**Kick-off: folding selfie quadcopter**

Our customer is a toy importer that supplies a large retail chain and renegotiates its price with the chain every year. It wants a small camera quadcopter, flown from a phone, that folds for a jacket pocket. Plan for 100,000 a year at USD 14 ex works, with room to go lower.

**In the pocket.** Folded, at most 155 x 75 x 35 mm, without tools or loose parts. Ready to fly, at most 110 g.

**In the air**
- Hover for 0.11 h from a full to an empty battery, at an average of 19 W.
- At 3.7 V, full lift of at least 1.2 times its weight.
- Phone control and live picture out to 20 m.
- The camera aims from level to at least 40 degrees down. It may be set before take-off.
- Use in rooms and calm air, up to 35 °C.

**Charging.** The importer already packs a USB charging lead for one 3.7 V lithium cell, with a keyed two-pole socket of 2.2 mm pitch. We must use it.

**Handling loads**
- 10 N up or down at any rotor mount, from a knock.
- 10 N at a rotor mount, forcing it past either end of its folding travel.
- 20 N from a thumb on the power control.
- 30 N from a grip on the top.

**Safety.** It is sold under EN 62115 for electric toys. A blocked rotor must not overheat anything.

**Who makes it.** A toy moulder with hand assembly. Its tool shop builds moulds that only open and shut, with no side actions. The benches have hand drivers and small presses, and the staff changes often, so parts should locate themselves.

---

**Four rotors in a jacket pocket**

At 110 g each rotor must hold 27.5 g. Small propellers fold easily but cost power, which for a given lift rises as the diameter falls. I take 68 mm. At 55 mm the motors would draw 68/55 = 1.24 times as much, and the hover time would drop from 0.11 to about 0.09 h.

Open, the rotors stand 137 mm apart across and 122 mm along. With the blades that is about 205 x 190 mm, so fixed arms are out. Four arms swing on upright hinges into slots in the flanks. The hinges stand 104 mm apart along the body and 52.4 mm across, with 43.3 mm from hinge to rotor. That keeps the blades about 2 mm off the flank in flight, and the folded arms just pass tip by tip.

**Which motor lifts it**

Brushless motors would run cooler, but each needs a three-phase driver with six switches. A brushed coreless motor needs one. The price decides for brushed.

A 68 mm rotor should give 33 g for 2.3 mN m at 15,000 rpm, an estimate to be tested. At 27.5 g it needs 1.92 mN m. An 8.5 x 20 mm motor gives 1.25 mN m continuously, so direct drive fails. Through 12 and 21 teeth, a ratio of 1.75 at 88% efficiency, the motor needs 1.92 / 1.75 / 0.88 = 1.25 mN m, all that this one gives. A 7 x 16 motor has 54% of the volume and roughly that share of the torque, which is too little.

The parts should add up to 96 g: shells and covers 34, arms 34.4, propellers 1.6, cell 16, boards and camera 8, small parts 2. The rear pair carries 54% of that and needs 1.17 mN m a motor.

**Laying the motor down**

An upright motor and shaft stand 24.5 mm, and the geared propeller must sweep over them. Add 3 mm of blade and 2.2 mm so that the folded blades can pass, and the stack is 29.7 mm before any casing. A body 35 mm high with a domed roof has about 28 mm inside at its edge. So the motor lies along the arm, and a crown gear turns the drive upright. The arm stays about 11 mm thick.

The arm is two ABS halves with two screws. They grip the can in a 2 mm band at each end, bored 8.41 for 8.5 mm, so warming alone doesn't free it. What creep leaves of the grip at 73 °C is to be tested. Between the bands, air enters at the ends of six grooves and leaves through slots below.

The pinion is nylon and the crown gear acetal, both moulded. The rotor shaft is headed stainless wire in two oiled bronze bushes. The propellers are polypropylene, which bends when it strikes something.

**Blades that must pass each other**

When folded, the hubs on one flank lie only 18 mm apart lengthwise, so 68 mm blades overlap. Blades laid end to end would need hubs 68 mm apart, and arms of 18 mm cannot carry the discs clear of the body. Instead the rear arms sit 2.2 mm lower, and the blades are stowed 9 degrees (front) and 4 degrees (rear) off the body's length. As drawn they pass by about half a millimetre. But the hinge's play of 0.2 mm lets a rotor rise or sink by 0.2 / 10.5 x 43.3 = 0.8 mm, so they can touch. Before release the hinges need less play or the blades more room. The user must line them up and fold the front arms first.

**A hinge that clicks, stops and passes the leads**

Each arm root turns on a post in the lower shell and on a hollow 9.9 mm spigot in the upper one. The post is 4.2 mm thick for one hand of arm, and stepped from 5 to 3.4 mm for the other. The motor leads rise through the spigot on the hinge axis, so folding only twists them.

A knock of 10 N at 43.3 mm gives 433 N mm. Across the 10.5 mm between the bearings that is 41 N, or about 11 MPa at the foot of the hollow post, and no more at the step of a stepped one. ABS yields at about 40.

A stud on a springy tongue clicks into a dimple at each end of travel. It should hold 22 to 30 mN m greased, against under 3 mN m of rotor drag.

The open stop is a square corner on the root. The folded stop is a heel: 433 / 7 = 62 N on a contact of 1.0 x 2.2 mm, or 28 MPa, at the rear. The front heels meet their ribs 10 degrees askew, on a corner.

**Shells without side actions**

There are fourteen moulds, and at this volume they pay. The body is ABS with 1.2 mm walls and 0.6 to 1 degree of draft. The shells meet at a height of 12 mm, through the lamps and the camera's pins, so each shell forms half of those openings. The upper shell's core rises through the open flanks. One cover shape, in two colours, serves all four lamps.

Two legs under the crown reach down to the battery door's hinge pins. They keep the pins in their seats and, after less than 0.2 mm of sag, carry the grip: 15 N on about 5 mm² each, or 3 MPa.

**Aiming by finger**

A servo would add cost, mass and a driver for something set before take-off. The camera holder turns on two stub pins instead. An O-ring on each, squeezed from 0.70 to 0.55 mm, gives the friction. It tilts from level to 45 degrees down.

**Cell, current and a blocked rotor**

Hover takes 4 x 1.55 A x 0.74 duty = 4.6 A for the motors and about 0.4 A for the rest. A 550 mAh cell then lasts 0.55 / 5 = 0.11 h. Full throttle takes about 9 A, within the cell's 11 A.

The cell measures 25 x 38 x 8 mm and lies between foam pads in a bay closed by a snap door, with 1.4 mm to swell. Its plug is keyed and has the charging lead's pitch. The mating socket hangs on a flying lead, so both come out of the bay to be parted.

The flight board switches each motor with one MOSFET and reads the total current through a shunt. A stalled motor draws about 6.5 A. The firmware is to cut the motors within 0.2 s of seeing the excess.

A separate camera board carries the Wi-Fi module and a 30 mm wire aerial. A step-up converter keeps the radio at 3.3 V when the motors pull the cell down.

**Bench order and service**

1. Press pinions, gears and bushes, then close each arm on its motor and shaft.
2. Fit pads, boards, battery door and lamps in the lower shell. Two pegs locate the flight board.
3. Set the arms on their posts, press the leads into slotted posts and plug them in. Every plug is keyed.
4. Lay in camera and button, close the shells with four screws from below, and push on the propellers.

The arms and propellers come in two hands, with like hands diagonally opposite. A drone with these or its motor plugs mixed up can flip over at take-off, so each should fit only where it belongs.

The arms do. On the wrong kind of post an arm stands over 1 mm too high, and the shells don't close. The screw at the arm's collar sits 0.4 mm off the middle, to opposite sides in the two hands, so unlike halves don't close either.

The motor plugs have two poles for one hand and three for the other, with the middle one dead. The wide plug doesn't enter the narrow socket, and a narrow plug in the wide socket leaves its motor still. Like plugs belong at opposite ends of the board, and the front motors' leads are over 15 mm too short to swap them. But the motors come with their plugs on, and either kind still goes into either hand of arm. A wrong one shows only at the board, when its arm is already closed. The arm bench still needs a test socket for each hand, to find it sooner.

The propellers can still be mixed up. Before release they need a key between hub and arm that keeps a wrong one off the shaft's tip and still lets the folded blades pass. That has to be worked out, and the model doesn't have it yet. The propellers pull off by hand, and the same four screws open the body.

**Check against the brief**

- Folded size: met, about 137 x 67 x 30 mm. The lens ring stands 2 mm ahead of the nose, and the rear blades nearly 1 mm outside the flanks. No loose parts, no tools.
- Mass: 96 g by estimate, to be weighed.
- Hover: 0.11 h at 18.5 W by calculation, with no margin. It lands itself when the cell runs low, so a flight ends a little sooner and misses the time. It needs a larger cell or less mass, then a test.
- Lift: about 4 x 33 = 132 g, 1.4 times the weight, to be tested. That is a modest reserve in wind.
- Reach of 20 m: to be tested.
- Camera: met, 45 degrees.
- 35 °C: to be tested. The rear motors should warm by about 38 K, to 73 °C.
- Charging lead: the 2.2 mm pitch agrees. Key, contacts and polarity must be matched to a sample from the importer.
- Knock of 10 N: the post's 11 MPa leaves out its sharp foot and step, which need a radius. Post, slotted arm and the upper shell's bearing are to be tested.
- Forced folding: the rear heels hold, at 28 of 40 MPa. The front ribs must be turned to meet their heels flat, and that contact worked out. All these ribs and the open stop are to be tested.
- Thumb of 20 N: the board is held 9 mm to each side of the switch. If only the 6 mm strip under the switch worked, it would see 90 MPa, and glass-epoxy carries over 300. The switch itself and the bay's roof under the board are to be tested.
- Grip of 30 N: the legs see only 3 MPa, the door pins under them are to be tested.
- Blocked rotor, EN 62115: to be tested.
- Moulds without side actions: met.
- Parts that locate themselves: not met by the propellers, nor by the motors in their arms.
- USD 14: not costed. Prices for parts, moulds and assembly must show whether it is met, and what room is left below. Brushed motors, the hand-set camera, the shared lamp cover and the simple moulds serve it.

design.py (build123d, millimetres) builds the pieces and their assembly, and ends with product, the parts list, where each made piece names the folder of its shop programs. Its other words: bodies: what moves as one, the first standing still; joins: how the copies of a body hold; joints: a tree, each at 0 in the pose drawn; holds_by: the pair that keeps a setting, or hand, or load; lifted: off the floor for this move; stops: copies that meet at the end of a range; couples: gears, screws, belts and cables; followers: pushed along until they touch; cables: drawn only; order: each copy with the way it comes from, and how far; show: about six seconds of the product at work; limbs: a latch, tab or flap that bends as part of its piece; yearly: how many are made in a year; spec: the ratings, loads, sizes and flows of such a product; turn: leaves its place by turning; drives: what moves each axis; tools: tool points with their payload; balances: it walks, flies, swims or balances. Part 1 of 2:

FILE: design.py
"""Folding pocket camera quadcopter. The nose points to -y; the drone's left flank is +x."""
from functools import cache
from itertools import accumulate
from math import acos, asin, cos, degrees, dist, pi, radians, sin, sqrt, tan, tanh

from build123d import *


# ---- moulding
DRAFT = 1  # degrees, on walls
RIB_DRAFT = 0.6  # degrees, on ribs, bosses and core pins
WALL, ROOF_WALL = 1.2, 1.2
RIB = 1
LEAD_IN = 0.3
PLAY, OIL_FILM = 0.2, 0.02  # between mouldings that move, and between faces that bear

# ---- body
LENGTH, WIDTH, HEIGHT = 135, 65, 30
SEAM = 12  # the shells meet through the lamps and the camera pins
NOSE_R = 88  # nose and tail in plan
CROWN_DROP = 4.5  # from the middle of the roof to its edge
ROOF_FULLNESS = (6, 2.5)  # powers of the side profile, along and up
EDGE_R, CHIN_R = 0.8, 6
BAND_W, BAND_RISE, BAND_BEVEL = 23, 0.9, 1.2
PANEL_RISE, POCKET_RISE = 0.6, 0.25
PANEL_X = (11, 28.4)
PANEL_START = {-1: 8, 1: 6}  # where the slanted ends leave the band: front (-1) and rear (1)
PANEL_SLANT = 37
EYEBROW = [(28.4, 52.6), (20.8, 56), (11, 64.4)]
POCKET_X, POCKET_L = (15.5, 24.6), 18.2
BUTTON_Y, BUTTON_D, BUTTON_GROOVE, BUTTON_KEY = 20.3, 12, 0.7, 3.4
BUTTON_FLANGE_D, BUTTON_SEAT, BUTTON_LIFT = 14.6, 28, 0.3  # its free lift takes up the tolerances of shells, board and switch
WINDOW_W, WINDOW_H = 9, 12.4
LAMP_X, LAMP_L, LAMP_H = 21.8, 15.4, 3.5  # the two in the tail are like those in the nose
FLANGE_L, FLANGE_H, FLANGE_AT = 8, 5.6, 1.6  # behind each light cover
HOOK_X = 2.5  # the hooks behind that flange stand close beside the lamp, out of the way of the arm's heel
SCALLOP = [(32.5, -46), (21.4, -34.8), (12.7, -31.8), (12.7, 0.4), (14.7, 4), (14.7, 27.8)]
SCALLOP_R = 16.7
RIM_H, TRAY_H = 2.3, 4
SHELL_SCREW_AT, BOSS_JOINT, BOSS_SOCKET, BOSS_CORED = (8.3, 57), 17, 1, 24.6
HALF = WIDTH / 2
NOSE = LENGTH / 2 - BAND_RISE
NOSE_CENTRE = NOSE - NOSE_R

# ---- arm hinges
PIVOT_X, PIVOT_Y, SWEEP = 26.2, 52, 12.3
ARM_Z = {-1: 10.4, 1: 8.2}  # the rear arms lie lower, so that the folded blades pass each other
FOLD = {-1: 112, 1: 103}
STOW_ANGLE = {-1: 9, 1: 4}  # of the folded blades to the body's length; so they pass each other by 0.6
ROOT_R, ROOT_H, ROOT_FLOOR = 6.3, 11, 1.6
ROOT_BEVEL = (1.2, 1.6)  # under the root's square corner, which it keeps off the chin's inside
SPIGOT_D, SPIGOT_H = 9.9, 2
POST_D, POST_H, POST_SEAT_D = 4.2, 3, 5.4
POST_STEP_D, POST_STEP_H = (5, 3.4), 1.5  # the B arms' posts and bores are wide at the foot and slim above, so that neither hand sits down on the other's post
HINGE_PLAY, HINGE_FLOAT = 0.2, 0.25  # on the diameter, and under the arm, which its detent holds up against the upper shell
WIRE_GATE = 5.4
HEEL_R, HEEL_W, HEEL_H = 7.5, 2, 3  # the folded stop
DETENT_R, DETENT_DEPTH, DETENT_PRELOAD, STUD_TIP, STUD_FLANK = 5, 0.5, 0.14, 1, 65  # lets go at 22 to 30 mN m greased and at about twice that dry
DETENT_ANGLE = {-1: 105, 1: 270}  # from outboard toward the body's end; there the arm pushes the stud along its tongue
DIMPLE_FLANK = {-1: (60, 42), 1: (42, 60)}  # open, folded: flatter where the arm leaves by pushing the stud toward the tongue's root
TONGUE_L, TONGUE_T = {-1: 13.4, 1: 11.4}, {-1: 2, 1: 1.6}
TONGUE_W, TONGUE_GAP, TONGUE_SLIT = 3, 0.3, 0.75  # the gap is that under the arm

# ---- arms: rows are (distance from the pivot, half width, half height, fullness if not the tube's)
ARM_L = 43.3
COLLAR_ROWS = [(1, 5.35, 5.4, 5), (5, 5.15, 5.4, 4.2), (8.5, 5.1, 5.4, 3.4), (12.5, 5.45, 5.5, 2.7), (16.8, 5.7, 5.65, 2.3)]
COLLAR_FLARE = [0.75, 0.55, 0.25, 0.05, 0]  # each row's shift toward the body's middle, by which the collar blends into the barrel
TUBE_ROWS = [(16, 5.4, 5.35), (20, 5.4, 5.35), (24, 5.45, 5.35), (28, 5.6, 5.35), (32, 5.85, 5.4), (36.5, 6.25, 5.45), (40.3, 6.55, 5.55)]
POD_W, POD_H, ARM_FULLNESS = 6.65, 5.6, 2.3
ARM_WALL, TUBE_WALL = 1.1, 0.95
GROOVE_AT, GROOVE_PITCH, GROOVES, GROOVE_L, GROOVE_W, GROOVE_DEPTH, INLET_L = 19.8, 2.6, 6, 7.6, 1.2, 0.4, 1.4
VENT_AT, VENT_ANGLE, VENT_W, VENT_FROM, VENT_SILL = (38.6, 41.7), 42, 1.3, 3.1, 1.9
COLLAR_SCREW_AT, COLLAR_SCREW_OFF, COLLAR_SCREW_SEAT = 13.2, 0.4, 2  # off the middle, to opposite sides in A and B, so that unlike halves don't close
LUG_AT, LUG_H, KNOB_D, KNOB_H = 50, 3, 3.3, 2.5
LUG_D = 5
LUG_SPIGOT_D, COOLING_L = 2.9, 5

# ---- screws for plastics: thread, length, pilot, clearance hole, head, head height, boss
SMALL_D, SMALL_L, SMALL_PILOT, SMALL_CLEAR, SMALL_HEAD, SMALL_HEAD_H, SMALL_BOSS = 1.4, 4, 1.1, 1.6, 2.7, 1.15, 3.2
LARGE_D, LARGE_L, LARGE_PILOT, LARGE_CLEAR, LARGE_HEAD, LARGE_HEAD_H, LARGE_BOSS = 1.7, 6, 1.35, 1.9, 3.2, 1.4, 3.6

# ---- rotor drive
MOTOR_D, MOTOR_L, MOTOR_NOSE, MOTOR_SHAFT_D, MOTOR_SHAFT_L = 8.5, 20, 3, 1, 4.5  # 8520 coreless motor; its short shaft keeps the pinion off the crown gear's hub
MOTOR_AT, MOTOR_SEAT, MOTOR_BAND = 36.5, 8.41, 2  # its front face; the arm's two screws clamp it in a band at each end, which takes its torque also when warm
MODULE, PINION_TEETH, CROWN_TEETH, PRESSURE_ANGLE, SHIFT, BACKLASH = 0.3, 12, 21, 20, 0.15, 0.15
PINION_L = 3  # pressed on until it is flush with the shaft's end
CROWN_R, CROWN_TIP, CROWN_ROOT, CROWN_WEB, CROWN_HUB = (3.05, 3.7), 1.64, 2.32, 0.82, 3.1
SHAFT_D, SHAFT_TIP_D, SHAFT_L, SHAFT_STEP, SHAFT_CHAMFER = 1.46, 1.2, 16.3, 8.6, 0.15  # the tip's knurl passes through gear and bush
THRUST_D, THRUST_T = 2.6, 0.8  # the shaft's collar seats the crown gear, and bears on the lower bush when a propeller is pushed on
BUSH_D, BUSH_BORE, BUSH_L, BUSH_AT, BUSH_CHAMFER = 3, 1.5, 1.5, 3.35, 0.12
END_FLOAT = 0.12  # the crown lies over the pinion, so thrust and tooth force both hold it against the upper bush, as drawn
PRESS = 0.03  # the shafts are also knurled in their pressed seats; the knurls are drawn plain
RATIO = CROWN_TEETH / PINION_TEETH
SHAFT_FOOT, THRUST_AT = -BUSH_AT - BUSH_L, END_FLOAT - BUSH_AT
PINION_AT = MOTOR_AT + MOTOR_SHAFT_L - PINION_L

# ---- propellers; heights from the arm's axis
PROP_D, BLADE_Z, BLADE_PITCH, BLADE_CAMBER = 68, 10.3, (17, 13), 0.036  # the pitch is that on the blade's axis, at the hub and at the tip
BLADE_T, BLADE_EDGE, WEB_T = 0.85, 0.4, 1.1  # at the aerofoil's crest, at both edges, and round the hub
BLADE_CREST, BLADE_FULLNESS = 0.65, 5  # the nose is slim, so that the air stays on the blade; the tail is fuller than the best one, so that the mould fills
BLADE_LEAD, BLADE_TIP_TRAIL, BLADE_CORNER, BLADE_ROOT = 2.6, 3.8, (8, 7.2), (2.8, 2.5)
BLADE_SECTIONS, CHORD_SHARES = 16, [0, 0.06, 0.16, 0.32, 0.5, 0.68, 0.84, 0.94, 1]  # the sections of each blade, and the points of each section
NECK_D, NECK_Z, CAP_D, CAP_R, CAP_Z = 3, 6, 3.4, 1, 12.2

# ---- camera; sizes from its tilt axis
CAMERA_Y = -64.5
CAMERA_TILT = 45
HOLDER_W, HOLDER_H, HOLDER_FRONT, HOLDER_FACE_R, HOLDER_BACK = 8.5, 10.4, 3.1, 17, 4.5
LENS_BOSS_D, LENS_BOSS_AT, LENS_RING_D, LENS_RING_L, GLASS_D = 8, 4.4, 7.2, 0.6, 5.8
MODULE_D, MODULE_L = 6, 8
FLEX_SLIT = 1  # along the holder's underside; the flex, whose end is wider than the bore, is laid in through it
CAMERA_PIN_D, CAMERA_PIN_L = 2.4, 1.6
RING_CORD, RING_GAP = 0.7, 0.55  # an O-ring on each pin is squeezed by 21% and keeps the tilt
CHEEK_X = HOLDER_W / 2 + RING_GAP

# ---- battery bay
BAY_X, BAY_Y, BAY_H = SCALLOP[4][0], (SCALLOP[3][1], 54.6), 12.4
DOOR_T, DOOR_AXIS_Y, DOOR_AXIS_Z, DOOR_SWING = 1.8, -2.5, 2.2, 100
DOOR_RELIEF = (0.3, 0.5)  # of its front corners, across and along; they swing forward past the bay's slanted walls as it opens
DOOR_PIN_D, DOOR_NECK, DOOR_PINS, DOOR_TAIL, DOOR_NOTCH_H = 2, 12, 16.4, 7.5, 5.2
CELL_W, CELL_L, CELL_T, CELL_BOARD, CELL_Y, CELL_Z = 25, 38, 8, 2, 3.2, DOOR_T  # 802538 pouch cell and its protection board
CELL_END = CELL_Y + CELL_L + CELL_BOARD
PARTITION_Y, PARTITION_X = CELL_END + 1.4, 8  # the cell's leads pass round its end
PAD_L, PAD_W, PAD_T, PAD_YS = 20, 5, 2, (8, 37)  # soft foam before the cell, behind it and over its ends, squeezed by 30%; between those it has 1.4 to swell
LATCH_W, LATCH_T, LATCH_Z, LATCH_BARB, LATCH_PRELOAD, LATCH_FACE = 8, 1.2, 12, 0.65, 0.15, 55  # opens at about 8 N
LEDGE_Y = BAY_Y[1] - WALL - 0.1
NAIL_W, NAIL_L, NAIL_H, LIP_W, LIP_L = 10.4, 4.2, 3.5, 4.4, 1.3  # the well behind the latch, and the door's lip in it
SOCKET_W, SOCKET_T, SOCKET_L, PLUG_IN, PLUG_OUT = 5.6, 3.4, 8, 4, 5  # the battery's in-line plug and socket lie across the bay
SOCKET_X, SOCKET_Y, SOCKET_Z = -7.5, PARTITION_Y + RIB + PLAY + SOCKET_W / 2, DOOR_T + SOCKET_T / 2
LEG_X = 6.4
FENCE_X, FENCE_Y, FENCE_Z = 9.8, (-44, -8), 14

# ---- boards
FLIGHT_W, FLIGHT_Y, FLIGHT_Z, FLIGHT_T = 24, (2.3, 53), 16, 1
FLIGHT_SCREWS, FLIGHT_PEGS = [(9, 20.3), (-9, 38.5)], [(-9, 20.3), (9, 38.5)]
VIDEO_W, VIDEO_Y, VIDEO_Z, VIDEO_T = 22, (-49, -11), 4.8, 1
VIDEO_SCREWS = [(-8.5, -38.5), (8.5, -14.5)]
BOARD_R, BOARD_HOLE = 1.5, 1.7
SOCKET_PITCH, SOCKET_PIN, BATTERY_HOLE = 2.2, 1, 1.2
POLE_PITCH, POLE_PIN, POLE_HOLE, HEADER_END, HEADER_T, HEADER_H, HEADER_SHIFT, MATED_H = 1.25, 0.4, 0.5, 1.5, 3.2, 4.2, 0.45, 5.7  # PicoBlade 53047 and 51021
HEADER_Y, MOTOR_HEADER_X = {-1: 6.2, 1: 43.8}, 6.5  # the flight board's two rows of sockets
FLIGHT_LINK_Y, VIDEO_LINK_Y = 9.4, -14.2
SWITCH_W, SWITCH_H, SWITCH_BODY_H, SWITCH_KNOB, SWITCH_TRAVEL = 6, 5, 3.5, 3.5, 0.25  # 6 x 6 tactile switch
BARO_AT, FOAM_W, FOAM_T, FOAM_R = (-7.5, 27.5), 6, 4, 0.5
RADIO_Y, RADIO_W, RADIO_H, AERIAL_AT = -28.5, 15.4, 2.4, (-4.8, 5)  # Wi-Fi module and its coaxial socket
FLEX_Y = -48.3  # the mouth of the flex socket
LED_L, LED_W, LED_H, LED_AT = 3.5, 2.8, 1.9, FLANGE_AT  # PLCC-2 3528 lamp

# ---- leads
MOTOR_WIRE, LAMP_WIRE, LINK_WIRE, BATTERY_WIRE, FLEX_T = 0.8, 0.6, 0.7, 1.2, 0.2  # 26, 32, 30 and 22 AWG, thin-walled
WIRE_Z, ARCH_Z, AERIAL_L = 20, 25.4, 30  # the motor leads' height at the hinges and over their plugs
FORK_X, RUN_X, RUN_FORK_Y = {-1: 8.3, 1: 13.4}, 4.4, 1.3  # slotted posts grip the leads inboard of each hinge, and before the flight board

CORNERS = [(1, -1), (-1, -1), (1, 1), (-1, 1)]  # (side, end): front left, front right, rear left, rear right
SHELL_SCREWS = [(side * SHELL_SCREW_AT[0], end * SHELL_SCREW_AT[1]) for side, end in CORNERS]
SHELL_SCREW_Z = BOSS_JOINT - WALL
BELOW, ABOVE = (Align.CENTER, Align.CENTER, Align.MAX), (Align.CENTER, Align.CENTER, Align.MIN)


# ================================================================ drafted features
def lean(height, draft=DRAFT):
    return abs(height) * tan(radians(draft))


def post(x, y, d, tip, root):
    """A round boss or core pin, d across at its tip and wider toward its root."""
    plane = Plane((x, y, tip), z_dir=(0, 0, root - tip))
    return Solid.make_cone(d / 2, d / 2 + lean(root - tip, RIB_DRAFT), abs(root - tip), plane)


def rib(xs, ys, tip, root):
    """A rib or pocket that spans xs and ys at its tip and is wider toward its root."""
    grow = 2 * lean(root - tip, RIB_DRAFT)
    with BuildPart() as block:
        with BuildSketch(Plane((sum(xs) / 2, sum(ys) / 2, root), x_dir=(1, 0, 0), z_dir=(0, 0, tip - root))):
            Rectangle(abs(xs[1] - xs[0]) + grow, abs(ys[1] - ys[0]) + grow)
        extrude(amount=abs(root - tip), taper=RIB_DRAFT)
    return block.part


def pin(x, y, d, z0, z1):
    """A short parallel seat or spigot, which needs no draft."""
    return Solid.make_cylinder(d / 2, abs(z1 - z0), Plane((x, y, min(z0, z1))))


def mouth(x, y, z, d, way):
    """The lead-in of a bore that is d across and runs from z along way (1 up, -1 down)."""
    return Solid.make_cone(d / 2 + LEAD_IN, d / 2 - LEAD_IN, 2 * LEAD_IN, Plane((x, y, z), z_dir=(0, 0, way)))


def at_corner(shape, side, end):
    """Takes a feature that is drawn about a pivot (x outboard, y toward the body's end) to its corner."""
    shape = shape.moved(Pos(PIVOT_X, PIVOT_Y))
    shape = shape if side > 0 else shape.mirror(Plane.YZ)
    return shape if end > 0 else shape.mirror(Plane.XZ)


def polar(r, angle):
    return r * cos(radians(angle)), r * sin(radians(angle))


# ================================================================ skin of the body
def reach(x, lift=0):
    """How far nose and tail stand from the middle, at the seam."""
    return NOSE_CENTRE + sqrt((NOSE_R + lift) ** 2 - x * x)


def roof_points(x, lift):
    along, up = ROOF_FULLNESS
    long, high = reach(x, lift), HEIGHT - BAND_RISE - SEAM - CROWN_DROP * (x / HALF) ** 2 + lift
    shares = [(1, -0.12), *[((1 - h ** up) ** (1 / along), h) for h in (0, 0.15, 0.3, 0.45, 0.6, 0.72, 0.82)],
              *[(s, (1 - s ** along) ** (1 / up)) for s in (0.78, 0.68, 0.56, 0.4, 0.2, 0)]]
    slope = tan(radians(DRAFT))
    tail = [(x * (1 - slope * h * high / HALF), s * (long - slope * h * high), SEAM + h * high) for s, h in shares]
    return [(px, -py, pz) for px, py, pz in tail] + tail[-2::-1]


def roof_section(x, lift):
    """The side profile at x, lifted off the plain skin; it runs on a little below the seam."""
    middle, points = roof_points(0, 0), roof_points(x, lift)
    steps = [0, *accumulate(dist(a, b) for a, b in zip(middle, middle[1:]))]
    return Wire([Edge.make_spline([Vector(p) for p in points], parameters=steps), Edge.make_line(points[-1], points[0])])


@cache
def roof(lift, half=HALF):
    return Solid.make_loft([roof_section(half * k / 3, lift) for k in range(-3, 4)])


@cache
def band(lift, half):
    """The raised middle strip, whose bevels run down into the skin."""
    with BuildPart() as strip:
        add(Solid.make_loft([roof_section(half * k / 2, lift) for k in range(-2, 3)]))
        for side in (1, -1):
            add(Solid.make_loft([roof_section(side * half, lift), roof_section(side * (half + BAND_BEVEL), lift - BAND_BEVEL)], ruled=True))
    return strip.part


def slant(end, x):
    return PANEL_START[end] + (x - PANEL_X[0]) * tan(radians(PANEL_SLANT))


def panel_plan(pockets, inset=0):
    """The four armour panels from above; with an inset, the hollows under them, which stop short of the hinges."""
    with BuildSketch() as plan:
        for side, end in CORNERS:
            outline = [(x, slant(end, x)) for x in PANEL_X]
            if pockets:
                x0, x1 = POCKET_X
                outline[1:1] = [(x0, slant(end, x0)), (x0, slant(end, x0) + POCKET_L), (x1, slant(end, x1) + POCKET_L), (x1, slant(end, x1))]
            Polygon(*[(side * x, end * y) for x, y in outline + EYEBROW][::side * end], align=None)
        if inset:
            offset(amount=-inset, kind=Kind.INTERSECTION)
            Rectangle(WIDTH, 2 * (PIVOT_Y - ROOT_R - inset), mode=Mode.INTERSECT)
    return plan.sketch


def pocket_plan():
    x0, x1 = POCKET_X
    with BuildSketch() as plan:
        for side, end in CORNERS:
            outline = [(x0, slant(end, x0)), (x1, slant(end, x1)), (x1, slant(end, x1) + POCKET_L), (x0, slant(end, x0) + POCKET_L)]
            Polygon(*[(side * x, end * y) for x, y in outline][::side * end], align=None)
    return plan.sketch


def raised(plan, lift):
    """A pad of that plan, with its top lifted off the plain skin."""
    with BuildPart() as pad:
        extrude(plan.moved(Pos(0, 0, SEAM + WALL)), amount=HEIGHT, dir=(0, 0, 1))
        add(roof(lift), mode=Mode.INTERSECT)
    return pad.part


def bowl(lift, floor, chin, half=HALF, top=SEAM):
    """The lower body: round nose and tail, flat flanks and floor."""
    lift, half = lift + lean(top - SEAM), half + lean(top - SEAM)
    with BuildPart() as body:
        with BuildSketch(Plane((0, 0, top), x_dir=(1, 0, 0), z_dir=(0, 0, -1))):
            with BuildLine():
                corner = reach(half, lift)
                for end in (1, -1):
                    ThreePointArc((half, end * corner), (0, end * reach(0, lift)), (-half, end * corner))
                    Line((end * half, corner), (end * half, -corner))
            make_face()
        extrude(amount=top - floor, taper=DRAFT)
        fillet([e for e in body.edges().group_by(Axis.Z)[0] if abs(e.center().Y) > PIVOT_Y], chin)
    return body.part


def lamp_plane(side, end):
    """On the skin, in the middle of a light cover: z points out, y up."""
    angle = asin(LAMP_X / NOSE_R)
    out = Vector(side * sin(angle), end * cos(angle), 0)
    return Plane((side * LAMP_X, end * reach(LAMP_X), SEAM), x_dir=Vector(0, 0, 1).cross(out), z_dir=out)


def windows(depth=WALL + 0.3):
    """The openings for the lamps and the camera, half in each shell."""
    with BuildPart() as cutters:
        for corner in CORNERS:
            with BuildSketch(lamp_plane(*corner).offset(4)):
                SlotOverall(LAMP_L + PLAY, LAMP_H + PLAY)
            extrude(amount=-4 - depth - 0.4)
        w, h = WINDOW_W / 2, WINDOW_H / 2
        with BuildSketch(Plane.XZ.offset(LENGTH / 2 + 4)):
            with Locations((0, SEAM)):
                Polygon((w, 0), (w - lean(h), h), (lean(h) - w, h), (-w, 0), (lean(h) - w, -h), (w - lean(h), -h), align=None)
        extrude(amount=-4 - (LENGTH / 2 + CAMERA_Y) - 1)
    return cutters.part


def camera_cheeks(root):
    """Two ribs from each shell carry the camera's pins and squeeze their friction rings."""
    x = CHEEK_X - PLAY / 2
    with BuildPart() as cheeks:
        for side in (1, -1):
            add(rib((side * x, side * (x + WALL + PLAY / 2)), (-LENGTH / 2, CAMERA_Y + 2.4), SEAM, root))
    return cheeks.part


def camera_eye():
    with BuildPart() as eye:
        with Locations(Location((0, CAMERA_Y, SEAM), (0, 90, 0))):
            Cylinder((CAMERA_PIN_D + PLAY) / 2, HOLDER_W + 2 * CAMERA_PIN_L + 2 * PLAY)
            Cylinder(CAMERA_PIN_D / 2 + RING_CORD + 0.05, 2 * CHEEK_X)
    return eye.part


def tilt_stop():
    """The bevel behind the window's top edge, on which the holder lies when it looks down."""
    with BuildPart() as bevel:
        with Locations(Location((0, CAMERA_Y, SEAM), (CAMERA_TILT, 0, 0))):
            with Locations((0, HOLDER_BACK - 0.5, HOLDER_H / 2 - lean(HOLDER_BACK - 1, RIB_DRAFT))):
                Box(WINDOW_W - 0.3, 3, 1.5, align=BELOW)
    return bevel.part


# ================================================================ upper shell
def notch_top(end):
    return ARM_Z[end] + ROOT_H / 2 + OIL_FILM


def upper_flank(end, out=12):
    """The flank wall over an arm's root, and the end wall that is its open stop."""
    with BuildPart() as flank:
        add(rib((ROOT_R - WALL, ROOT_R + out), (-2, 20), notch_top(end), HEIGHT))
        add(rib((ROOT_R - WALL, ROOT_R + out), (ROOT_R + 0.07, 20), SEAM - 1, HEIGHT))
    return flank.part


@cache
def upper_barrel(end):
    """The bearing of an arm's spigot; the motor leads leave it by a gate on the inboard side."""
    foot = notch_top(end)
    with BuildPart() as barrel:
        add(post(0, 0, 2 * ROOT_R - 0.2, foot, HEIGHT))
        add(upper_flank(end))
        add(rib((3, ROOT_R), (0, 4), foot, HEIGHT))
        add(post(0, 0, SPIGOT_D + HINGE_PLAY - 2 * lean(HEIGHT - foot, RIB_DRAFT), HEIGHT, foot), mode=Mode.SUBTRACT)
        add(mouth(0, 0, foot, SPIGOT_D + HINGE_PLAY, 1), mode=Mode.SUBTRACT)
        add(rib((-2 * ROOT_R, 0), (-WIRE_GATE / 2, WIRE_GATE / 2), HEIGHT + 1, foot - 1), mode=Mode.SUBTRACT)
    return barrel.part


def upper_room():
    """The hollow under the roof, open at the flanks, less all that hangs in it."""
    with BuildPart() as room:
        add([roof(-ROOF_WALL, HALF + 4), band(BAND_RISE - WALL, BAND_W / 2 - WALL), raised(panel_plan(False, WALL + 1.5), POCKET_RISE - ROOF_WALL)])
        barrels = [at_corner(upper_barrel(end), side, end) for side, end in CORNERS]
        add([*barrels, *[post(*at, LARGE_BOSS, BOSS_JOINT, HEIGHT) for at in SHELL_SCREWS], camera_cheeks(HEIGHT)], mode=Mode.SUBTRACT)
    return room.part


def button_plan(grow):
    """The round button, with the key at its front that breaks the ring."""
    with BuildSketch() as plan:
        Circle(BUTTON_D / 2 + grow)
        Rectangle(BUTTON_KEY + 2 * grow, BUTTON_D / 2 + 0.4 + grow, align=(Align.CENTER, Align.MAX))
    return plan.sketch


def button_hole():
    with BuildPart() as hole:
        with BuildSketch(Plane.XY.offset(HEIGHT - 0.55)):
            Circle(BUTTON_D / 2 + BUTTON_GROOVE)
            Rectangle(BUTTON_KEY + 2, BUTTON_D, align=(Align.CENTER, Align.MAX), mode=Mode.SUBTRACT)
        extrude(amount=1)
        extrude(button_plan(0.15).moved(Pos(0, 0, BUTTON_SEAT)), amount=3)
    return hole.part.moved(Pos(0, BUTTON_Y))


def roof_ribs():
    """Two legs prop the roof and shut the door's pins in, two fences keep the folded blades from the leads, and a pad seats the button."""
    in_roof, round_pin = HEIGHT - 0.7, DOOR_PIN_D / 2 + 0.15
    with BuildPart() as ribs:
        add(rib((LEG_X, LEG_X + 1.1), (DOOR_AXIS_Y - 2.2, DOOR_AXIS_Y + round_pin + WALL), WALL + 0.3, in_roof))
        with Locations((LEG_X, DOOR_AXIS_Y + round_pin, DOOR_AXIS_Z + round_pin)):
            Box(4, 5, 3, align=(Align.CENTER, Align.MAX, Align.MAX), mode=Mode.SUBTRACT)
        add(rib((LEG_X + 0.5, LEG_X + 2.7), (DOOR_AXIS_Y - RIB / 2, DOOR_AXIS_Y + RIB / 2), BAY_H, in_roof))
        add(rib((FENCE_X, FENCE_X + RIB), FENCE_Y, FENCE_Z, in_roof - 0.75))
        mirror(about=Plane.YZ)
        add(pin(0, BUTTON_Y, BUTTON_FLANGE_D + 1, BUTTON_SEAT + BUTTON_LIFT, in_roof))
    return ribs.part


@cache
def make_upper_shell():
    with BuildPart() as shell:
        add(roof(0))
        fillet([e for e in shell.edges() if e.length > LENGTH - 8 and abs(e.center().X) > HALF - 1 and e.center().Z > SEAM], EDGE_R)
        add([band(BAND_RISE, BAND_W / 2), raised(panel_plan(True), PANEL_RISE)])
        add(raised(pocket_plan(), POCKET_RISE))
        split(bisect_by=Plane.XY.offset(SEAM))
        add(upper_room(), mode=Mode.SUBTRACT)
        # ribs, pilot holes and the camera's seats
        add(roof_ribs())
        add([windows(), camera_eye(), tilt_stop(), button_hole(), *[post(*at, LARGE_PILOT - 0.1, BOSS_CORED, BOSS_JOINT) for at in SHELL_SCREWS]], mode=Mode.SUBTRACT)
    return shell.part


def make_power_button():
    """It rests on the switch's knob; z = 0 is the face of its flange, which keeps it under the roof."""
    top, knob = HEIGHT - BUTTON_SEAT - 0.05, FLIGHT_Z + FLIGHT_T + SWITCH_H - BUTTON_SEAT
    foot = knob - SWITCH_H + SWITCH_BODY_H + SWITCH_TRAVEL + BUTTON_LIFT
    with BuildPart() as button:
        extrude(button_plan(0), amount=top)
        chamfer(button.edges().group_by(Axis.Z)[-1], 0.2)
        # flange, and a cross-shaped stem whose four feet centre it on the knob
        Cylinder(BUTTON_FLANGE_D / 2, RIB, align=BELOW)
        add(pin(0, 0, BUTTON_D - 2 * WALL, -RIB, top - WALL), mode=Mode.SUBTRACT)
        long, thin = (-SWITCH_W / 2 - PLAY, SWITCH_W / 2 + PLAY), (-WALL / 2, WALL / 2)
        add([rib(long, thin, foot, top - 0.5), rib(thin, long, foot, top - 0.5)])
        add(pin(0, 0, SWITCH_KNOB + 0.4, foot, knob), mode=Mode.SUBTRACT)
    return button.part


# ================================================================ lower shell
def notch_sill(end):
    return ARM_Z[end] - ROOT_H / 2 - HINGE_FLOAT - 0.05


def scallop(inset, z0, z1, draft):
    """The cut-out of the left flank, in which the arms lie when folded."""
    x, y = SCALLOP[-1]
    with BuildPart() as cut:
        with BuildSketch(Plane.XY.offset(z1)):
            with BuildLine():
                Polyline((x + SCALLOP_R, y + SCALLOP_R), (HALF + 10, y + SCALLOP_R), (HALF + 10, SCALLOP[0][1]), *SCALLOP)
                RadiusArc((x, y), (x + SCALLOP_R, y + SCALLOP_R), SCALLOP_R)
            make_face()
            offset(amount=inset + lean(z1, draft), kind=Kind.INTERSECTION)
        extrude(amount=z0 - z1, taper=draft)
    return cut.part


def bay_block(inset, z0, z1):
    """The battery bay from outside (inset 0) or inside."""
    (x0, y0), (x1, y1) = SCALLOP[3:5]
    with BuildPart() as block:
        with BuildSketch(Plane.XY.offset(z0)):
            Polygon((x0, y0), (x1, y1), (x1, BAY_Y[1]), (-x1, BAY_Y[1]), (-x1, y1), (-x0, y0), align=None)
            if inset:
                offset(amount=-inset, kind=Kind.INTERSECTION)
        extrude(amount=z1 - z0, taper=DRAFT)
    return block.part


def lower_flank(end, out=12):
    """The flank wall under an arm's root, and the end wall that is its open stop."""
    with BuildPart() as flank:
        add(rib((ROOT_R - WALL, ROOT_R + out), (-9, 20), notch_sill(end), -1))
        add(rib((ROOT_R - WALL, ROOT_R + out), (ROOT_R + 0.1, 20), SEAM + 1, -1))
    return flank.part


def heel_stop(end):
    """The rib that an arm's heel meets when it is folded."""
    angle = 180 + SWEEP - FOLD[end]
    x = HEEL_R * cos(radians(angle)) + HEEL_W / 2 * sin(radians(angle)) + 0.02
    return rib((x, ROOT_R), (ROOT_R + PLAY, 20), ARM_Z[end] - 0.8, 0)


def post_ribs(end):
    """They tie the pivot post to the flank and to the end wall."""
    with BuildPart() as ribs:
        add(rib((POST_D / 2 - 0.5, ROOT_R), (-WALL / 2, WALL / 2), notch_sill(end) - 0.1, 0))
        add(rib((WALL, 2 * WALL), (0, ROOT_R + 1), notch_sill(end) - 0.1, 0))
    return ribs.part


def tongue_plan(end, grow):
    x, y = polar(DETENT_R, DETENT_ANGLE[end])
    half = TONGUE_W / 2 + grow
    with BuildSketch() as plan:
        with BuildLine():
            Polyline((x, y + half), (x - TONGUE_L[end], y + half), (x - TONGUE_L[end], y - half), (x, y - half))
            ThreePointArc((x, y - half), (x + half, y), (x, y + half))
        make_face()
    return plan.sketch


def detent_radius(below_tip, flank):
    return STUD_TIP / 2 + below_tip / tan(radians(flank))


def tongue_under(end):
    """Each tongue lies close under its arm, so that its stud is short; the front ones stand above the floor."""
    return ARM_Z[end] - ROOT_H / 2 - TONGUE_GAP - TONGUE_T[end]


@cache
def tongue(end):
    """The springy tongue, whose stud clicks into the arm's dimples; drawn as moulded, before the arm presses it down."""
    x, y = polar(DETENT_R, DETENT_ANGLE[end])
    root, face, tall = x - TONGUE_L[end], tongue_under(end) + TONGUE_T[end], TONGUE_GAP + DETENT_DEPTH + DETENT_PRELOAD
    with BuildPart() as spring:
        extrude(tongue_plan(end, 0).moved(Pos(0, 0, tongue_under(end))), amount=TONGUE_T[end], dir=(0, 0, 1))
        with Locations((root, y, WALL / 2)):
            Box(WALL, TONGUE_W, face - WALL / 2, align=(Align.MAX, Align.CENTER, Align.MIN))
        with Locations((x, y, face)):
            Cone(detent_radius(tall, STUD_FLANK), STUD_TIP / 2, tall, align=ABOVE)
    return spring.part


def pivot_post(end, stepped):
    """A plain post takes an A arm only, a stepped one a B arm only."""
    seat = ARM_Z[end] - ROOT_H / 2 - HINGE_FLOAT
    foot, neck = POST_STEP_D if stepped else (POST_D, POST_D)
    with BuildPart() as pivot:
        add(post(0, 0, POST_SEAT_D, seat, WALL / 2))
        with Locations((0, 0, seat)):
            Cylinder(neck / 2, POST_H + HINGE_FLOAT, align=ABOVE)
        chamfer(pivot.edges().group_by(Axis.Z)[-1], LEAD_IN)
        if stepped:
            add(pin(0, 0, foot, seat, seat + POST_STEP_H))
    return pivot.part


def lamp_ribs(side, end):
    """Two hooks that keep a light cover in its window."""
    plane, back = lamp_plane(side, end), FLANGE_AT + RIB + 0.05
    with BuildPart() as hooks:
        for x in (-HOOK_X, HOOK_X):
            add(rib((x - RIB / 2, x + RIB / 2), (-1, back + RIB), SEAM + 1, 0))
        add(rib((-5, 5), (-2, back - 0.05), SEAM - FLANGE_H / 2 - PLAY, SEAM + 2), mode=Mode.SUBTRACT)
    return Plane((plane.origin.X, plane.origin.Y, 0), x_dir=plane.x_dir).location * hooks.part


def lower_room():
    """The hollow of the lower shell, open at the flanks, less its rims and ribs."""
    rim = scallop(WALL, 0.2, RIM_H, 0)
    with BuildPart() as tray:
        add(scallop(WALL + lean(TRAY_H), 0.2, TRAY_H, 0))
        with Locations((0, SCALLOP[2][1], 0)):
            Box(2 * BAY_X, SCALLOP[3][1] + WALL - SCALLOP[2][1], 2 * TRAY_H + 1, align=(Align.CENTER, Align.MIN, Align.CENTER), mode=Mode.INTERSECT)
    corners = [at_corner(feature(end), side, end) for side, end in CORNERS for feature in (lower_flank, heel_stop, post_ribs)]
    level_stop = rib((-3, 3), (CAMERA_Y + 3.2, CAMERA_Y + 3.2 + RIB), SEAM - HOLDER_H / 2 + 0.03, 0)  # of the camera
    with BuildPart() as room:
        add(bowl(-WALL, WALL, CHIN_R - WALL, HALF + 4, SEAM + 0.5))
        add([rim, rim.mirror(Plane.YZ), tray.part, tray.part.mirror(Plane.YZ)], mode=Mode.SUBTRACT)
        add([*corners, *[lamp_ribs(*corner) for corner in CORNERS], camera_cheeks(0), level_stop], mode=Mode.SUBTRACT)
    return room.part


def chin_band():
    """The raised strip runs on over the seam and dies away under nose and tail."""
    x, y = BAND_W / 2, reach(BAND_W / 2, BAND_RISE)
    slope = (y - reach(x + BAND_BEVEL, BAND_RISE - BAND_BEVEL)) / BAND_BEVEL
    with BuildPart() as strip:
        with BuildSketch(Plane((0, 0, SEAM), x_dir=(1, 0, 0), z_dir=(0, 0, -1))):
            quarter = [(x + 3, y - 3 * slope), (x - 2, y + 2 * slope)]
            half = quarter + [(-px, py) for px, py in quarter[::-1]]
            Polygon(*half, *[(-px, -py) for px, py in half], align=None)
        extrude(amount=SEAM, taper=DRAFT)
        add(bowl(BAND_RISE, 0.6, CHIN_R + 2), mode=Mode.INTERSECT)
    return strip.part


def nail_well(wall=0):
    """The barb swings outward as the door opens, so the wall falls back under its ledge, into a well for a fingernail. With a wall: its housing."""
    back, half = LEDGE_Y + NAIL_L + wall, SHELL_SCREW_AT[0] if wall else NAIL_W / 2
    front, floor, lip = (LEDGE_Y, wall / 2, LATCH_Z) if wall else (LEDGE_Y - 0.5, 0, LATCH_Z - 0.2)
    with BuildPart() as well:
        with BuildSketch(Plane.YZ):
            Polygon((front, floor), (back + lean(NAIL_H), floor), (back, NAIL_H + wall / 3), (LEDGE_Y + wall, lip), (front, lip), align=None)
        extrude(amount=NAIL_W, both=True)
        add(rib((-half, half), (LEDGE_Y - 1, back + 1), BAY_H, 0), mode=Mode.INTERSECT)
    return well.part


def bay_notches():
    """The way for the door's pins through the bay's front wall, and the well behind its latch."""
    with BuildPart() as notches:
        add([rib((-DOOR_PINS / 2 - PLAY, DOOR_PINS / 2 + PLAY), (DOOR_AXIS_Y + 2.3, CELL_Y), DOOR_NOTCH_H, 0), nail_well()])
    return notches.part


def bay_room():
    """The bay from below, flat on all sides of the cell; its partition stops the door, and a rib keeps the plug down. And the slot of the door's hinge."""
    plug = SOCKET_X + SOCKET_L + PLUG_OUT / 2
    with BuildPart() as room:
        add(bay_block(WALL, 0, BAY_H - WALL))
        add(rib((-BAY_X, PARTITION_X), (PARTITION_Y, PARTITION_Y + RIB), DOOR_T, BAY_H), mode=Mode.SUBTRACT)
        add(rib((plug - RIB / 2, plug + RIB / 2), (PARTITION_Y + RIB / 2, SOCKET_Y + SOCKET_PITCH / 2), DOOR_T + SOCKET_T + PLAY / 2, BAY_H), mode=Mode.SUBTRACT)
        add(bay_notches())
        with Locations((0, DOOR_AXIS_Y - DOOR_AXIS_Z * tan(radians(DOOR_SWING / 2)) - 0.3, 0)):
            Box(DOOR_NECK + 2 * PLAY, 5.5, WALL + 0.5, align=(Align.CENTER, Align.MIN, Align.MIN))
    return room.part


def bay_openings():
    """What the core forms from above: the slot that the battery socket and its lead drop through, the way for the latch, and the latch's ledge."""
    left, under, half = SOCKET_X - 4 * BATTERY_WIRE, BAY_H - WALL - 0.2, SOCKET_W / 2 + 0.05
    with BuildPart() as cutters:
        with Locations((left, SOCKET_Y - half, under)):
            Box(BATTERY_WIRE - left, 2 * half, 2, align=(Align.MIN, Align.MIN, Align.MIN))
        with Locations((0, LEDGE_Y, under)):
            Box(LATCH_W + 1, LATCH_T + LATCH_BARB + 1.2, 2, align=(Align.CENTER, Align.MAX, Align.MIN))
        with Locations((0, LEDGE_Y - 1, LATCH_Z)):
            Box(LATCH_W + 1, 6, 2, align=(Align.CENTER, Align.MIN, Align.MIN))
    return cutters.part


def lead_fork(x, y, angle, lead_z, root):
    """A post whose slot grips a motor's two leads side by side, over those of a lamp; at angle 0 they run along x."""
    top, half = lead_z + 1.4, MOTOR_WIRE
    with BuildPart() as fork:
        add(rib((-RIB / 2, RIB / 2), (-half - RIB, half + RIB), top, root))
        with BuildSketch(Plane.YZ):
            slot = [(half, lead_z - MOTOR_WIRE - LAMP_WIRE), (half, top - LEAD_IN), (half + LEAD_IN, top)]
            Polygon(*slot, *[(-u, v) for u, v in slot[::-1]], align=None)
        extrude(amount=RIB, both=True, mode=Mode.SUBTRACT)
    return Location((x, y, 0), (0, 0, angle)) * fork.part


def lead_forks():
    """They keep every lead in its barrel's gate, and clear of the fences and legs, while the upper shell comes down. The front ones are tied to the screw bosses."""
    on_bay = BAY_H - WALL / 2
    ties = [rib((side * FORK_X[-1] - RIB / 2, side * FORK_X[-1] + RIB / 2), (LARGE_BOSS / 2 + 0.6 - SHELL_SCREW_AT[1], -PIVOT_Y), BOSS_JOINT, WALL / 2) for side in (1, -1)]
    return [*ties, *[lead_fork(side * FORK_X[end], end * PIVOT_Y, 0, WIRE_Z, on_bay if end > 0 else WALL / 2) for side, end in CORNERS],
            *[lead_fork(side * RUN_X, RUN_FORK_Y, 90, ARCH_Z, on_bay) for side in (1, -1)]]


def battery_bay():
    """The bay's block, with the seats of the door's pins before it, the latch's housing behind, and the flight board's bosses and pegs on top."""
    seat = DOOR_AXIS_Y - DOOR_PIN_D / 2 - PLAY / 2
    with BuildPart() as bay:
        add([bay_block(0, 0, BAY_H), nail_well(WALL)])
        add([rib((side * (DOOR_NECK / 2 + 0.3), side * (SCALLOP[3][0] - WALL / 2)), (seat - 2, seat), DOOR_AXIS_Z + DOOR_PIN_D / 2, WALL / 2) for side in (1, -1)])
        add([post(*at, SMALL_BOSS, FLIGHT_Z, BAY_H - 0.5) for at in FLIGHT_SCREWS + FLIGHT_PEGS])
        add([post(*at, BOARD_HOLE - PLAY, FLIGHT_Z + FLIGHT_T + 0.5, FLIGHT_Z) for at in FLIGHT_PEGS])
        add([post(*at, SMALL_PILOT - 0.05, BAY_H, FLIGHT_Z) for at in FLIGHT_SCREWS], mode=Mode.SUBTRACT)
    return bay.part


def floor_bosses():
    """The sockets of the shell screws, and what carries the camera board."""
    with BuildPart() as bosses:
        top = BOSS_JOINT + BOSS_SOCKET
        add([post(*at, LARGE_HEAD + 2.4, top, WALL / 2) for at in SHELL_SCREWS])
        add([pin(*at, LARGE_BOSS + PLAY, BOSS_JOINT, top) for at in SHELL_SCREWS], mode=Mode.SUBTRACT)
        add([mouth(*at, top, LARGE_BOSS + PLAY, -1) for at in SHELL_SCREWS], mode=Mode.SUBTRACT)
        add([pin(*at, LARGE_CLEAR, SHELL_SCREW_Z - 0.5, top) for at in SHELL_SCREWS], mode=Mode.SUBTRACT)
        add([post(way * x, y, d, VIDEO_Z, WALL / 2) for x, y in VIDEO_SCREWS for way, d in ((1, SMALL_BOSS), (-1, SMALL_BOSS - 1))])
        add([post(*at, SMALL_PILOT - 0.05, WALL, VIDEO_Z) for at in VIDEO_SCREWS], mode=Mode.SUBTRACT)
    return bosses.part


def lower_cores():
    """Core pins from below: the wells of the shell screws, and the hollows of the pivot posts."""
    wells = [post(*at, LARGE_HEAD + 0.3, SHELL_SCREW_Z, -1) for at in SHELL_SCREWS]
    return wells + [post(side * PIVOT_X, end * PIVOT_Y, POST_D - 2.2, ARM_Z[end] - ROOT_H / 2 + POST_H - RIB, -1) for side, end in CORNERS]


def tongue_slit(end):
    with BuildPart() as slit:
        extrude(tongue_plan(end, TONGUE_SLIT).moved(Pos(0, 0, -1)), amount=RIM_H + 2, dir=(0, 0, 1))
    return slit.part


@cache
def make_lower_shell():
    cut = scallop(0, -1, SEAM + 1, DRAFT)
    with BuildPart() as shell:
        add(bowl(0, 0, CHIN_R))
        fillet([e for e in shell.edges() if abs(e.center().X) > HALF - 1 and abs(e.center().Y) > PIVOT_Y and e.center().Z < SEAM - 1], EDGE_R)
        add(chin_band())
        add([lower_room(), cut, cut.mirror(Plane.YZ)], mode=Mode.SUBTRACT)
        add([windows(), camera_eye(), *[at_corner(tongue_slit(end), side, end) for side, end in CORNERS]], mode=Mode.SUBTRACT)
        # battery bay, bosses, lead forks, pivot posts and detent tongues
        add([battery_bay(), floor_bosses(), *lead_forks(), *[at_corner(feature, side, end) for side, end in CORNERS for feature in (tongue(end), pivot_post(end, side != end))]])
        add([bay_room(), bay_openings(), *lower_cores()], mode=Mode.SUBTRACT)
    return shell.part


# ================================================================ battery door
DOOR_END = BAY_Y[1] - WALL - 0.55
LATCH_TIP, LATCH_NOSE = LEDGE_Y + LATCH_BARB, LATCH_Z + (LATCH_BARB - LATCH_PRELOAD) / tan(radians(LATCH_FACE))


def latch_width():
    return rib((-LATCH_W / 2, LATCH_W / 2), (DOOR_END - 3, DOOR_END + 3), LATCH_NOSE + 2.5, 0)


def latch_recess():
    """Over the lip the barb is left out, so that the door needs no slide."""
    return rib((-LIP_W / 2, LIP_W / 2), (DOOR_END, DOOR_END + 3), RIB, LATCH_NOSE + 2.5)


def door_latch():
    """A 30 degree lead-in, and a steep face that draws the door shut and that a fingernail pulls off its ledge; drawn as moulded."""
    face = DOOR_END + lean(LATCH_Z, RIB_DRAFT)
    top = LATCH_NOSE + (LATCH_TIP - face) / tan(radians(30))
    with BuildPart() as latch:
        with BuildSketch(Plane.YZ):
            Polygon((DOOR_END - LATCH_T, 0), (DOOR_END, 0), (face, LATCH_NOSE - (LATCH_TIP - face) / tan(radians(LATCH_FACE))), (LATCH_TIP, LATCH_NOSE), (face, top), (DOOR_END - LATCH_T + lean(top, RIB_DRAFT), top), align=None)
        extrude(amount=LATCH_W, both=True)
        add(latch_width(), mode=Mode.INTERSECT)
        add(latch_recess(), mode=Mode.SUBTRACT)
    return latch.part


def make_battery_door():
    (x0, _), (x1, y1) = SCALLOP[3:5]
    neck, r, gap, shoulder = DOOR_NECK / 2, DOOR_AXIS_Z, WALL + PLAY, CELL_Y - WALL
    across, along = DOOR_RELIEF
    right = [(neck, DOOR_AXIS_Y), (neck, shoulder + along), (x0 - 0.5 - across, shoulder + along), (x1 - gap, y1 + 0.4 + along), (x1 - gap, DOOR_END)]
    # the open stop: a tail ahead of the hinge rises and meets the bay's front wall
    wall = BAY_Y[0] + lean(r + DOOR_TAIL) - DOOR_AXIS_Y
    top, under = r + (wall + DOOR_TAIL * cos(radians(DOOR_SWING))) / sin(radians(DOOR_SWING)), WALL + 0.3
    knuckle, tip = (DOOR_AXIS_Y - sqrt(r * r - (r - under) ** 2), under), DOOR_AXIS_Y - DOOR_TAIL
    with BuildPart() as door:
        with BuildSketch():
            Polygon(*right, *[(-x, y) for x, y in right[::-1]], align=None)
        extrude(amount=DOOR_T)
        with BuildSketch(Plane.YZ):
            with BuildLine():
                Polyline(knuckle, (tip, under), (tip, top), (DOOR_AXIS_Y, top), (shoulder - 1, DOOR_T + 0.8), (CELL_Y - PLAY, DOOR_T), (CELL_Y - PLAY, 0), (DOOR_AXIS_Y, 0))
                RadiusArc((DOOR_AXIS_Y, 0), knuckle, r)
            make_face()
        extrude(amount=neck, both=True)
        with Locations((0, DOOR_AXIS_Y, DOOR_AXIS_Z)):
            Cylinder(DOOR_PIN_D / 2 - 0.02, DOOR_PINS, rotation=(0, 90, 0))
        add(door_latch())
        # a fingernail hooks behind the lip
        with Locations((0, DOOR_END + LIP_L, 0)):
            Box(LIP_W, LIP_L + LATCH_T, RIB, align=(Align.CENTER, Align.MAX, Align.MIN))
    return door.part


# ================================================================ arms (x along the arm, z = 0 at the seam)
def arm_section(x, w, h, fullness=ARM_FULLNESS):
    """Half a section of the arm, which runs on a little below the seam."""
    angles = [0, 12, 28, 45, 62, 78, 90]
    spokes = [(c / (c ** fullness + s ** fullness) ** (1 / fullness), s / (c ** fullness + s ** fullness) ** (1 / fullness)) for c, s in (polar(1, a) for a in angles)]
    right, turns = [(1, -0.25), *spokes], [-14, *angles]
    shares, steps = right + [(-s, t) for s, t in right[-2::-1]], turns + [180 - a for a in turns[-2::-1]]
    points = [Vector(x, s * (w - t * lean(h, 2)), t * h) for s, t in shares]
    return Wire([Edge.make_spline(points, parameters=steps), Edge.make_line(points[-1], points[0])])


@cache
def collar(wall=0):
    return Solid.make_loft([Pos(0, -flare) * arm_section(x, w - wall, h - wall, n) for (x, w, h, n), flare in zip(COLLAR_ROWS, COLLAR_FLARE)])


@cache
def tube(wall=0):
    """The tube and its pod, which ends in a dome."""
    w, h = POD_W - wall, POD_H - wall
    dome = [(ARM_L + w * sin(radians(a)), w * cos(radians(a)), h * cos(radians(a)) ** 0.85) for a in (0, 20, 38, 54, 68, 80)]
    return Solid.make_loft([arm_section(*row) for row in [(x, a - wall, b - wall) for x, a, b in TUBE_ROWS] + dome])

def root_block(inset, height):
    """The root barrel; its one square corner fills the flank's notch and is the open stop."""
    r = ROOT_R - inset
    with BuildPart() as block:
        with BuildSketch(Plane.XY.rotated((0, 0, -SWEEP))):
            with BuildLine():
                Polyline((r, 0), (r, r), (0, r))
                CenterArc((0, 0), r, 90, 270)
            make_face()
        extrude(amount=height, taper=RIB_DRAFT)
    return block.part


def vents():
    """Six cooling slots over the gears."""
    with BuildPart() as slot:
        with Locations((VENT_FROM, 0, VENT_SILL)):
            Box(5, VENT_W, 6, align=(Align.MIN, Align.CENTER, Align.MIN))
        fillet(slot.edges(), VENT_W / 2 - 0.1)
    places = [Location((x, 0, 0), (0, 0, side * 90)) for x in VENT_AT for side in (1, -1)]
    places += [Location((ARM_L, 0, 0), (0, 0, side * VENT_ANGLE)) for side in (1, -1)]
    return [place * slot.part for place in places]


def grooves():
    with BuildPart() as cutters:
        with BuildSketch(Plane.XY.offset(2)):
            with Locations(*[(GROOVE_AT + k * GROOVE_PITCH, 0) for k in range(GROOVES)]):
                SlotOverall(GROOVE_L, GROOVE_W, rotation=90)
        extrude(amount=5)
        add(tube(GROOVE_DEPTH), mode=Mode.SUBTRACT)
    return cutters.part


def inlets():
    """Both ends of each groove are open, and let the rotor's wash in round the motor."""
    with BuildPart() as cutters:
        with BuildSketch(Plane.XY.offset(1)):
            with Locations(*[(GROOVE_AT + k * GROOVE_PITCH, side * (GROOVE_L - INLET_L - 0.1) / 2) for k in range(GROOVES) for side in (1, -1)]):
                SlotOverall(INLET_L, GROOVE_W - 0.1, rotation=90)
        extrude(amount=6)
    return cutters.part


def cooling_slots():
    """On the underside the middle of each groove is open, and lets the warm air out."""
    with BuildPart() as cutters:
        with BuildSketch(Plane.XY.offset(-2)):
            with Locations(*[(GROOVE_AT + k * GROOVE_PITCH, 0) for k in range(GROOVES)]):
                SlotOverall(COOLING_L, GROOVE_W - 0.1, rotation=90)
        extrude(amount=-5)
    return cutters.part


def along_arm(d, x0, x1):
    return Solid.make_cylinder(d / 2, x1 - x0, Plane((x0, 0, 0), x_dir=(0, 0, -1), z_dir=(1, 0, 0)))


@cache
def arm_half():
    """What the upper and the lower half have in common."""
    back = MOTOR_AT - MOTOR_L
    with BuildPart() as gear_room:
        add(tube(TUBE_WALL))
        split(bisect_by=Plane.YZ.offset(MOTOR_AT + RIB + 0.1))
        add(post(ARM_L, 0, BUSH_D + 1.9, BUSH_AT, POD_H + 1), mode=Mode.SUBTRACT)
        add(post(LUG_AT, 0, LUG_D, -2, POD_H), mode=Mode.SUBTRACT)
    with BuildPart() as wire_room:
        add(collar(ARM_WALL))
        split(bisect_by=Plane.YZ.offset(back - RIB - 0.1), keep=Keep.BOTTOM)
    with BuildPart() as motor_room:
        add(tube(TUBE_WALL))  # air flows round the can between the two bands that hold it
        split(bisect_by=Plane.YZ.offset(back + MOTOR_BAND))
        split(bisect_by=Plane.YZ.offset(MOTOR_AT - MOTOR_BAND), keep=Keep.BOTTOM)
        add(along_arm(MOTOR_SEAT, back - 0.1, MOTOR_AT + 0.1))
        add(along_arm(MOTOR_D - 1.2, COLLAR_SCREW_AT + 1, back))
        add(along_arm(MOTOR_D - 2, MOTOR_AT, MOTOR_AT + 2))
    with BuildPart() as half:
        add([collar(), tube()])
        split(bisect_by=Plane.XY)
        add(root_block(0, ROOT_H / 2))
        add([grooves(), *vents()], mode=Mode.SUBTRACT)
        # hollows for the leads, the motor, the gears and the bush
        add([root_block(ARM_WALL, ROOT_H / 2 - ROOT_FLOOR), wire_room.part, gear_room.part, motor_room.part], mode=Mode.SUBTRACT)
        add([pin(ARM_L, 0, BUSH_D - PRESS, BUSH_AT, BUSH_AT + BUSH_L), mouth(ARM_L, 0, BUSH_AT, BUSH_D - 0.3, 1), pin(ARM_L, 0, SHAFT_D + 3 * PLAY, BUSH_AT, POD_H + 1)], mode=Mode.SUBTRACT)
    return half.part


def collar_well():
    return post(COLLAR_SCREW_AT, COLLAR_SCREW_OFF, SMALL_HEAD + 0.2, COLLAR_SCREW_SEAT, ROOT_H)


@cache
def make_arm_upper_a():
    foot = COLLAR_SCREW_SEAT - RIB
    with BuildPart() as spigot:  # hollow for the leads; it turns in the upper shell
        with Locations((0, 0, ROOT_H / 2)):
            Cylinder(SPIGOT_D / 2, SPIGOT_H, align=ABOVE)
        chamfer(spigot.edges().group_by(Axis.Z)[-1], LEAD_IN)
    with BuildPart() as knob:  # its foot enters the lower half's lug and takes the tip screw
        add(post(LUG_AT, 0, KNOB_D, KNOB_H, 0))
        add(pin(LUG_AT, 0, LUG_SPIGOT_D, WALL - LUG_H, 0))
        chamfer(knob.edges().group_by(Axis.Z)[0], LEAD_IN)
        fillet(knob.edges().group_by(Axis.Z)[-1], 0.4)
    with BuildPart() as arm:
        add(arm_half())
        add([spigot.part, knob.part, post(COLLAR_SCREW_AT, COLLAR_SCREW_OFF, SMALL_HEAD + 2.3, foot - 0.5, ROOT_H / 2 - 0.7)])
        add([post(0, 0, SPIGOT_D - 2.2, ROOT_H, 0), post(LUG_AT, 0, SMALL_PILOT - 0.05, KNOB_H - 0.9, WALL - LUG_H),
             collar_well(), pin(COLLAR_SCREW_AT, COLLAR_SCREW_OFF, SMALL_CLEAR, foot, COLLAR_SCREW_SEAT), pin(COLLAR_SCREW_AT, COLLAR_SCREW_OFF, SMALL_BOSS + 0.12, 0, foot), inlets()], mode=Mode.SUBTRACT)
    return arm.part


def dimples():
    """Open and folded seats for the detent: one pair for a front corner, one for a rear corner. The stud's tip rides on their flanks."""
    deep = DETENT_DEPTH + DETENT_PRELOAD
    seats = [(DETENT_ANGLE[end] - SWEEP + turn, flank) for end in (-1, 1) for turn, flank in zip((0, FOLD[end]), DIMPLE_FLANK[end])]
    return [Solid.make_cone(detent_radius(DETENT_DEPTH, flank), detent_radius(-DETENT_PRELOAD, flank), deep, Plane((*polar(DETENT_R, angle), -ROOT_H / 2))) for angle, flank in seats]


def root_bevel():
    wide, high = ROOT_BEVEL
    with BuildPart() as wedge:
        with BuildSketch(Plane.YZ.offset(2)):
            with Locations((ROOT_R, -ROOT_H / 2)):
                Polygon((-1.1 * wide, -0.1 * high), (0.1 * wide, -0.1 * high), (0.1 * wide, 1.1 * high), align=None)
        extrude(amount=ROOT_R - 2)
    return Rot(0, 0, -SWEEP) * wedge.part


@cache
def make_arm_lower_a():
    under, top = -ROOT_H / 2, COLLAR_SCREW_SEAT - RIB
    with BuildPart() as heel:
        with Locations((-HEEL_R, 0, 0)):
            Box(HEEL_R - ROOT_R + 0.6, HEEL_W, HEEL_H, align=(Align.MIN, Align.CENTER, Align.MAX))
    with BuildPart() as lug:
        add(post(LUG_AT, 0, LUG_D - 0.1, -LUG_H, 0))
        fillet(lug.edges().group_by(Axis.Z)[0], 0.4)
    with BuildPart() as arm:
        add(arm_half().mirror(Plane.XY))
        # the bearing on the pivot post and the collar screw's boss
        add([heel.part, lug.part, pin(0, 0, POST_D + 2.2, under + ROOT_FLOOR / 2, under + POST_H), post(COLLAR_SCREW_AT, COLLAR_SCREW_OFF, SMALL_BOSS, top, 0.6 - ROOT_H / 2)])
        add([pin(0, 0, POST_D + HINGE_PLAY, under, under + POST_H), mouth(0, 0, under, POST_D + 0.05, 1), *dimples(), root_bevel(), post(COLLAR_SCREW_AT, COLLAR_SCREW_OFF, SMALL_PILOT - 0.05, top - 5, top),
             pin(LUG_AT, 0, LUG_SPIGOT_D + 0.1, WALL - LUG_H, 0), pin(LUG_AT, 0, SMALL_CLEAR, -LUG_H, 0), post(LUG_AT, 0, SMALL_HEAD + 0.4, -LUG_H, -POD_H), cooling_slots()], mode=Mode.SUBTRACT)
    return arm.part


def make_arm_upper_b():
    with BuildPart() as arm:
        add(make_arm_upper_a())
        mirror(about=Plane.XZ, mode=Mode.REPLACE)
    return arm.part


def make_arm_lower_b():
    with BuildPart() as arm:
        add(make_arm_lower_a())
        # its bore is stepped like its post
        under, (foot, neck) = -ROOT_H / 2, POST_STEP_D
        add(pin(0, 0, foot + 0.8, under, under + POST_H))
        add([pin(0, 0, foot + HINGE_PLAY, under, under + POST_STEP_H), pin(0, 0, neck + HINGE_PLAY, under, under + POST_H)], mode=Mode.SUBTRACT)
        mirror(about=Plane.XZ, mode=Mode.REPLACE)
    return arm.part


# ================================================================ propellers
def blade_height(x, y):
    """The blades' mean surface; their pitch falls toward the tips and turns over through the hub."""
    hub, tip = BLADE_PITCH
    return BLADE_Z + tanh(x / 3) * tan(radians(hub + (tip - hub) * abs(x) / (PROP_D / 2))) * y - BLADE_CAMBER * y * y


def blade_trail(x):
    """The long trailing edge, from the blade's axis."""
    r, (corner, wide) = PROP_D / 2, BLADE_CORNER
    return BLADE_TIP_TRAIL + (wide - BLADE_TIP_TRAIL) * (r - abs(x)) / (r - corner)


def blade_thickness(x, y):
    """An aerofoil with a slim nose and a fuller tail; round the hub it runs into an even web."""
    share = (BLADE_LEAD - (y if x > 0 else -y)) / (BLADE_LEAD + blade_trail(x))
    off_crest = max(1 - share / BLADE_CREST, (share - BLADE_CREST) / (1 - BLADE_CREST))
    foil = BLADE_T - (BLADE_T - BLADE_EDGE) * min(off_crest, 1.05) ** BLADE_FULLNESS
    return WEB_T + (foil - WEB_T) * tanh(x / 6) ** 2
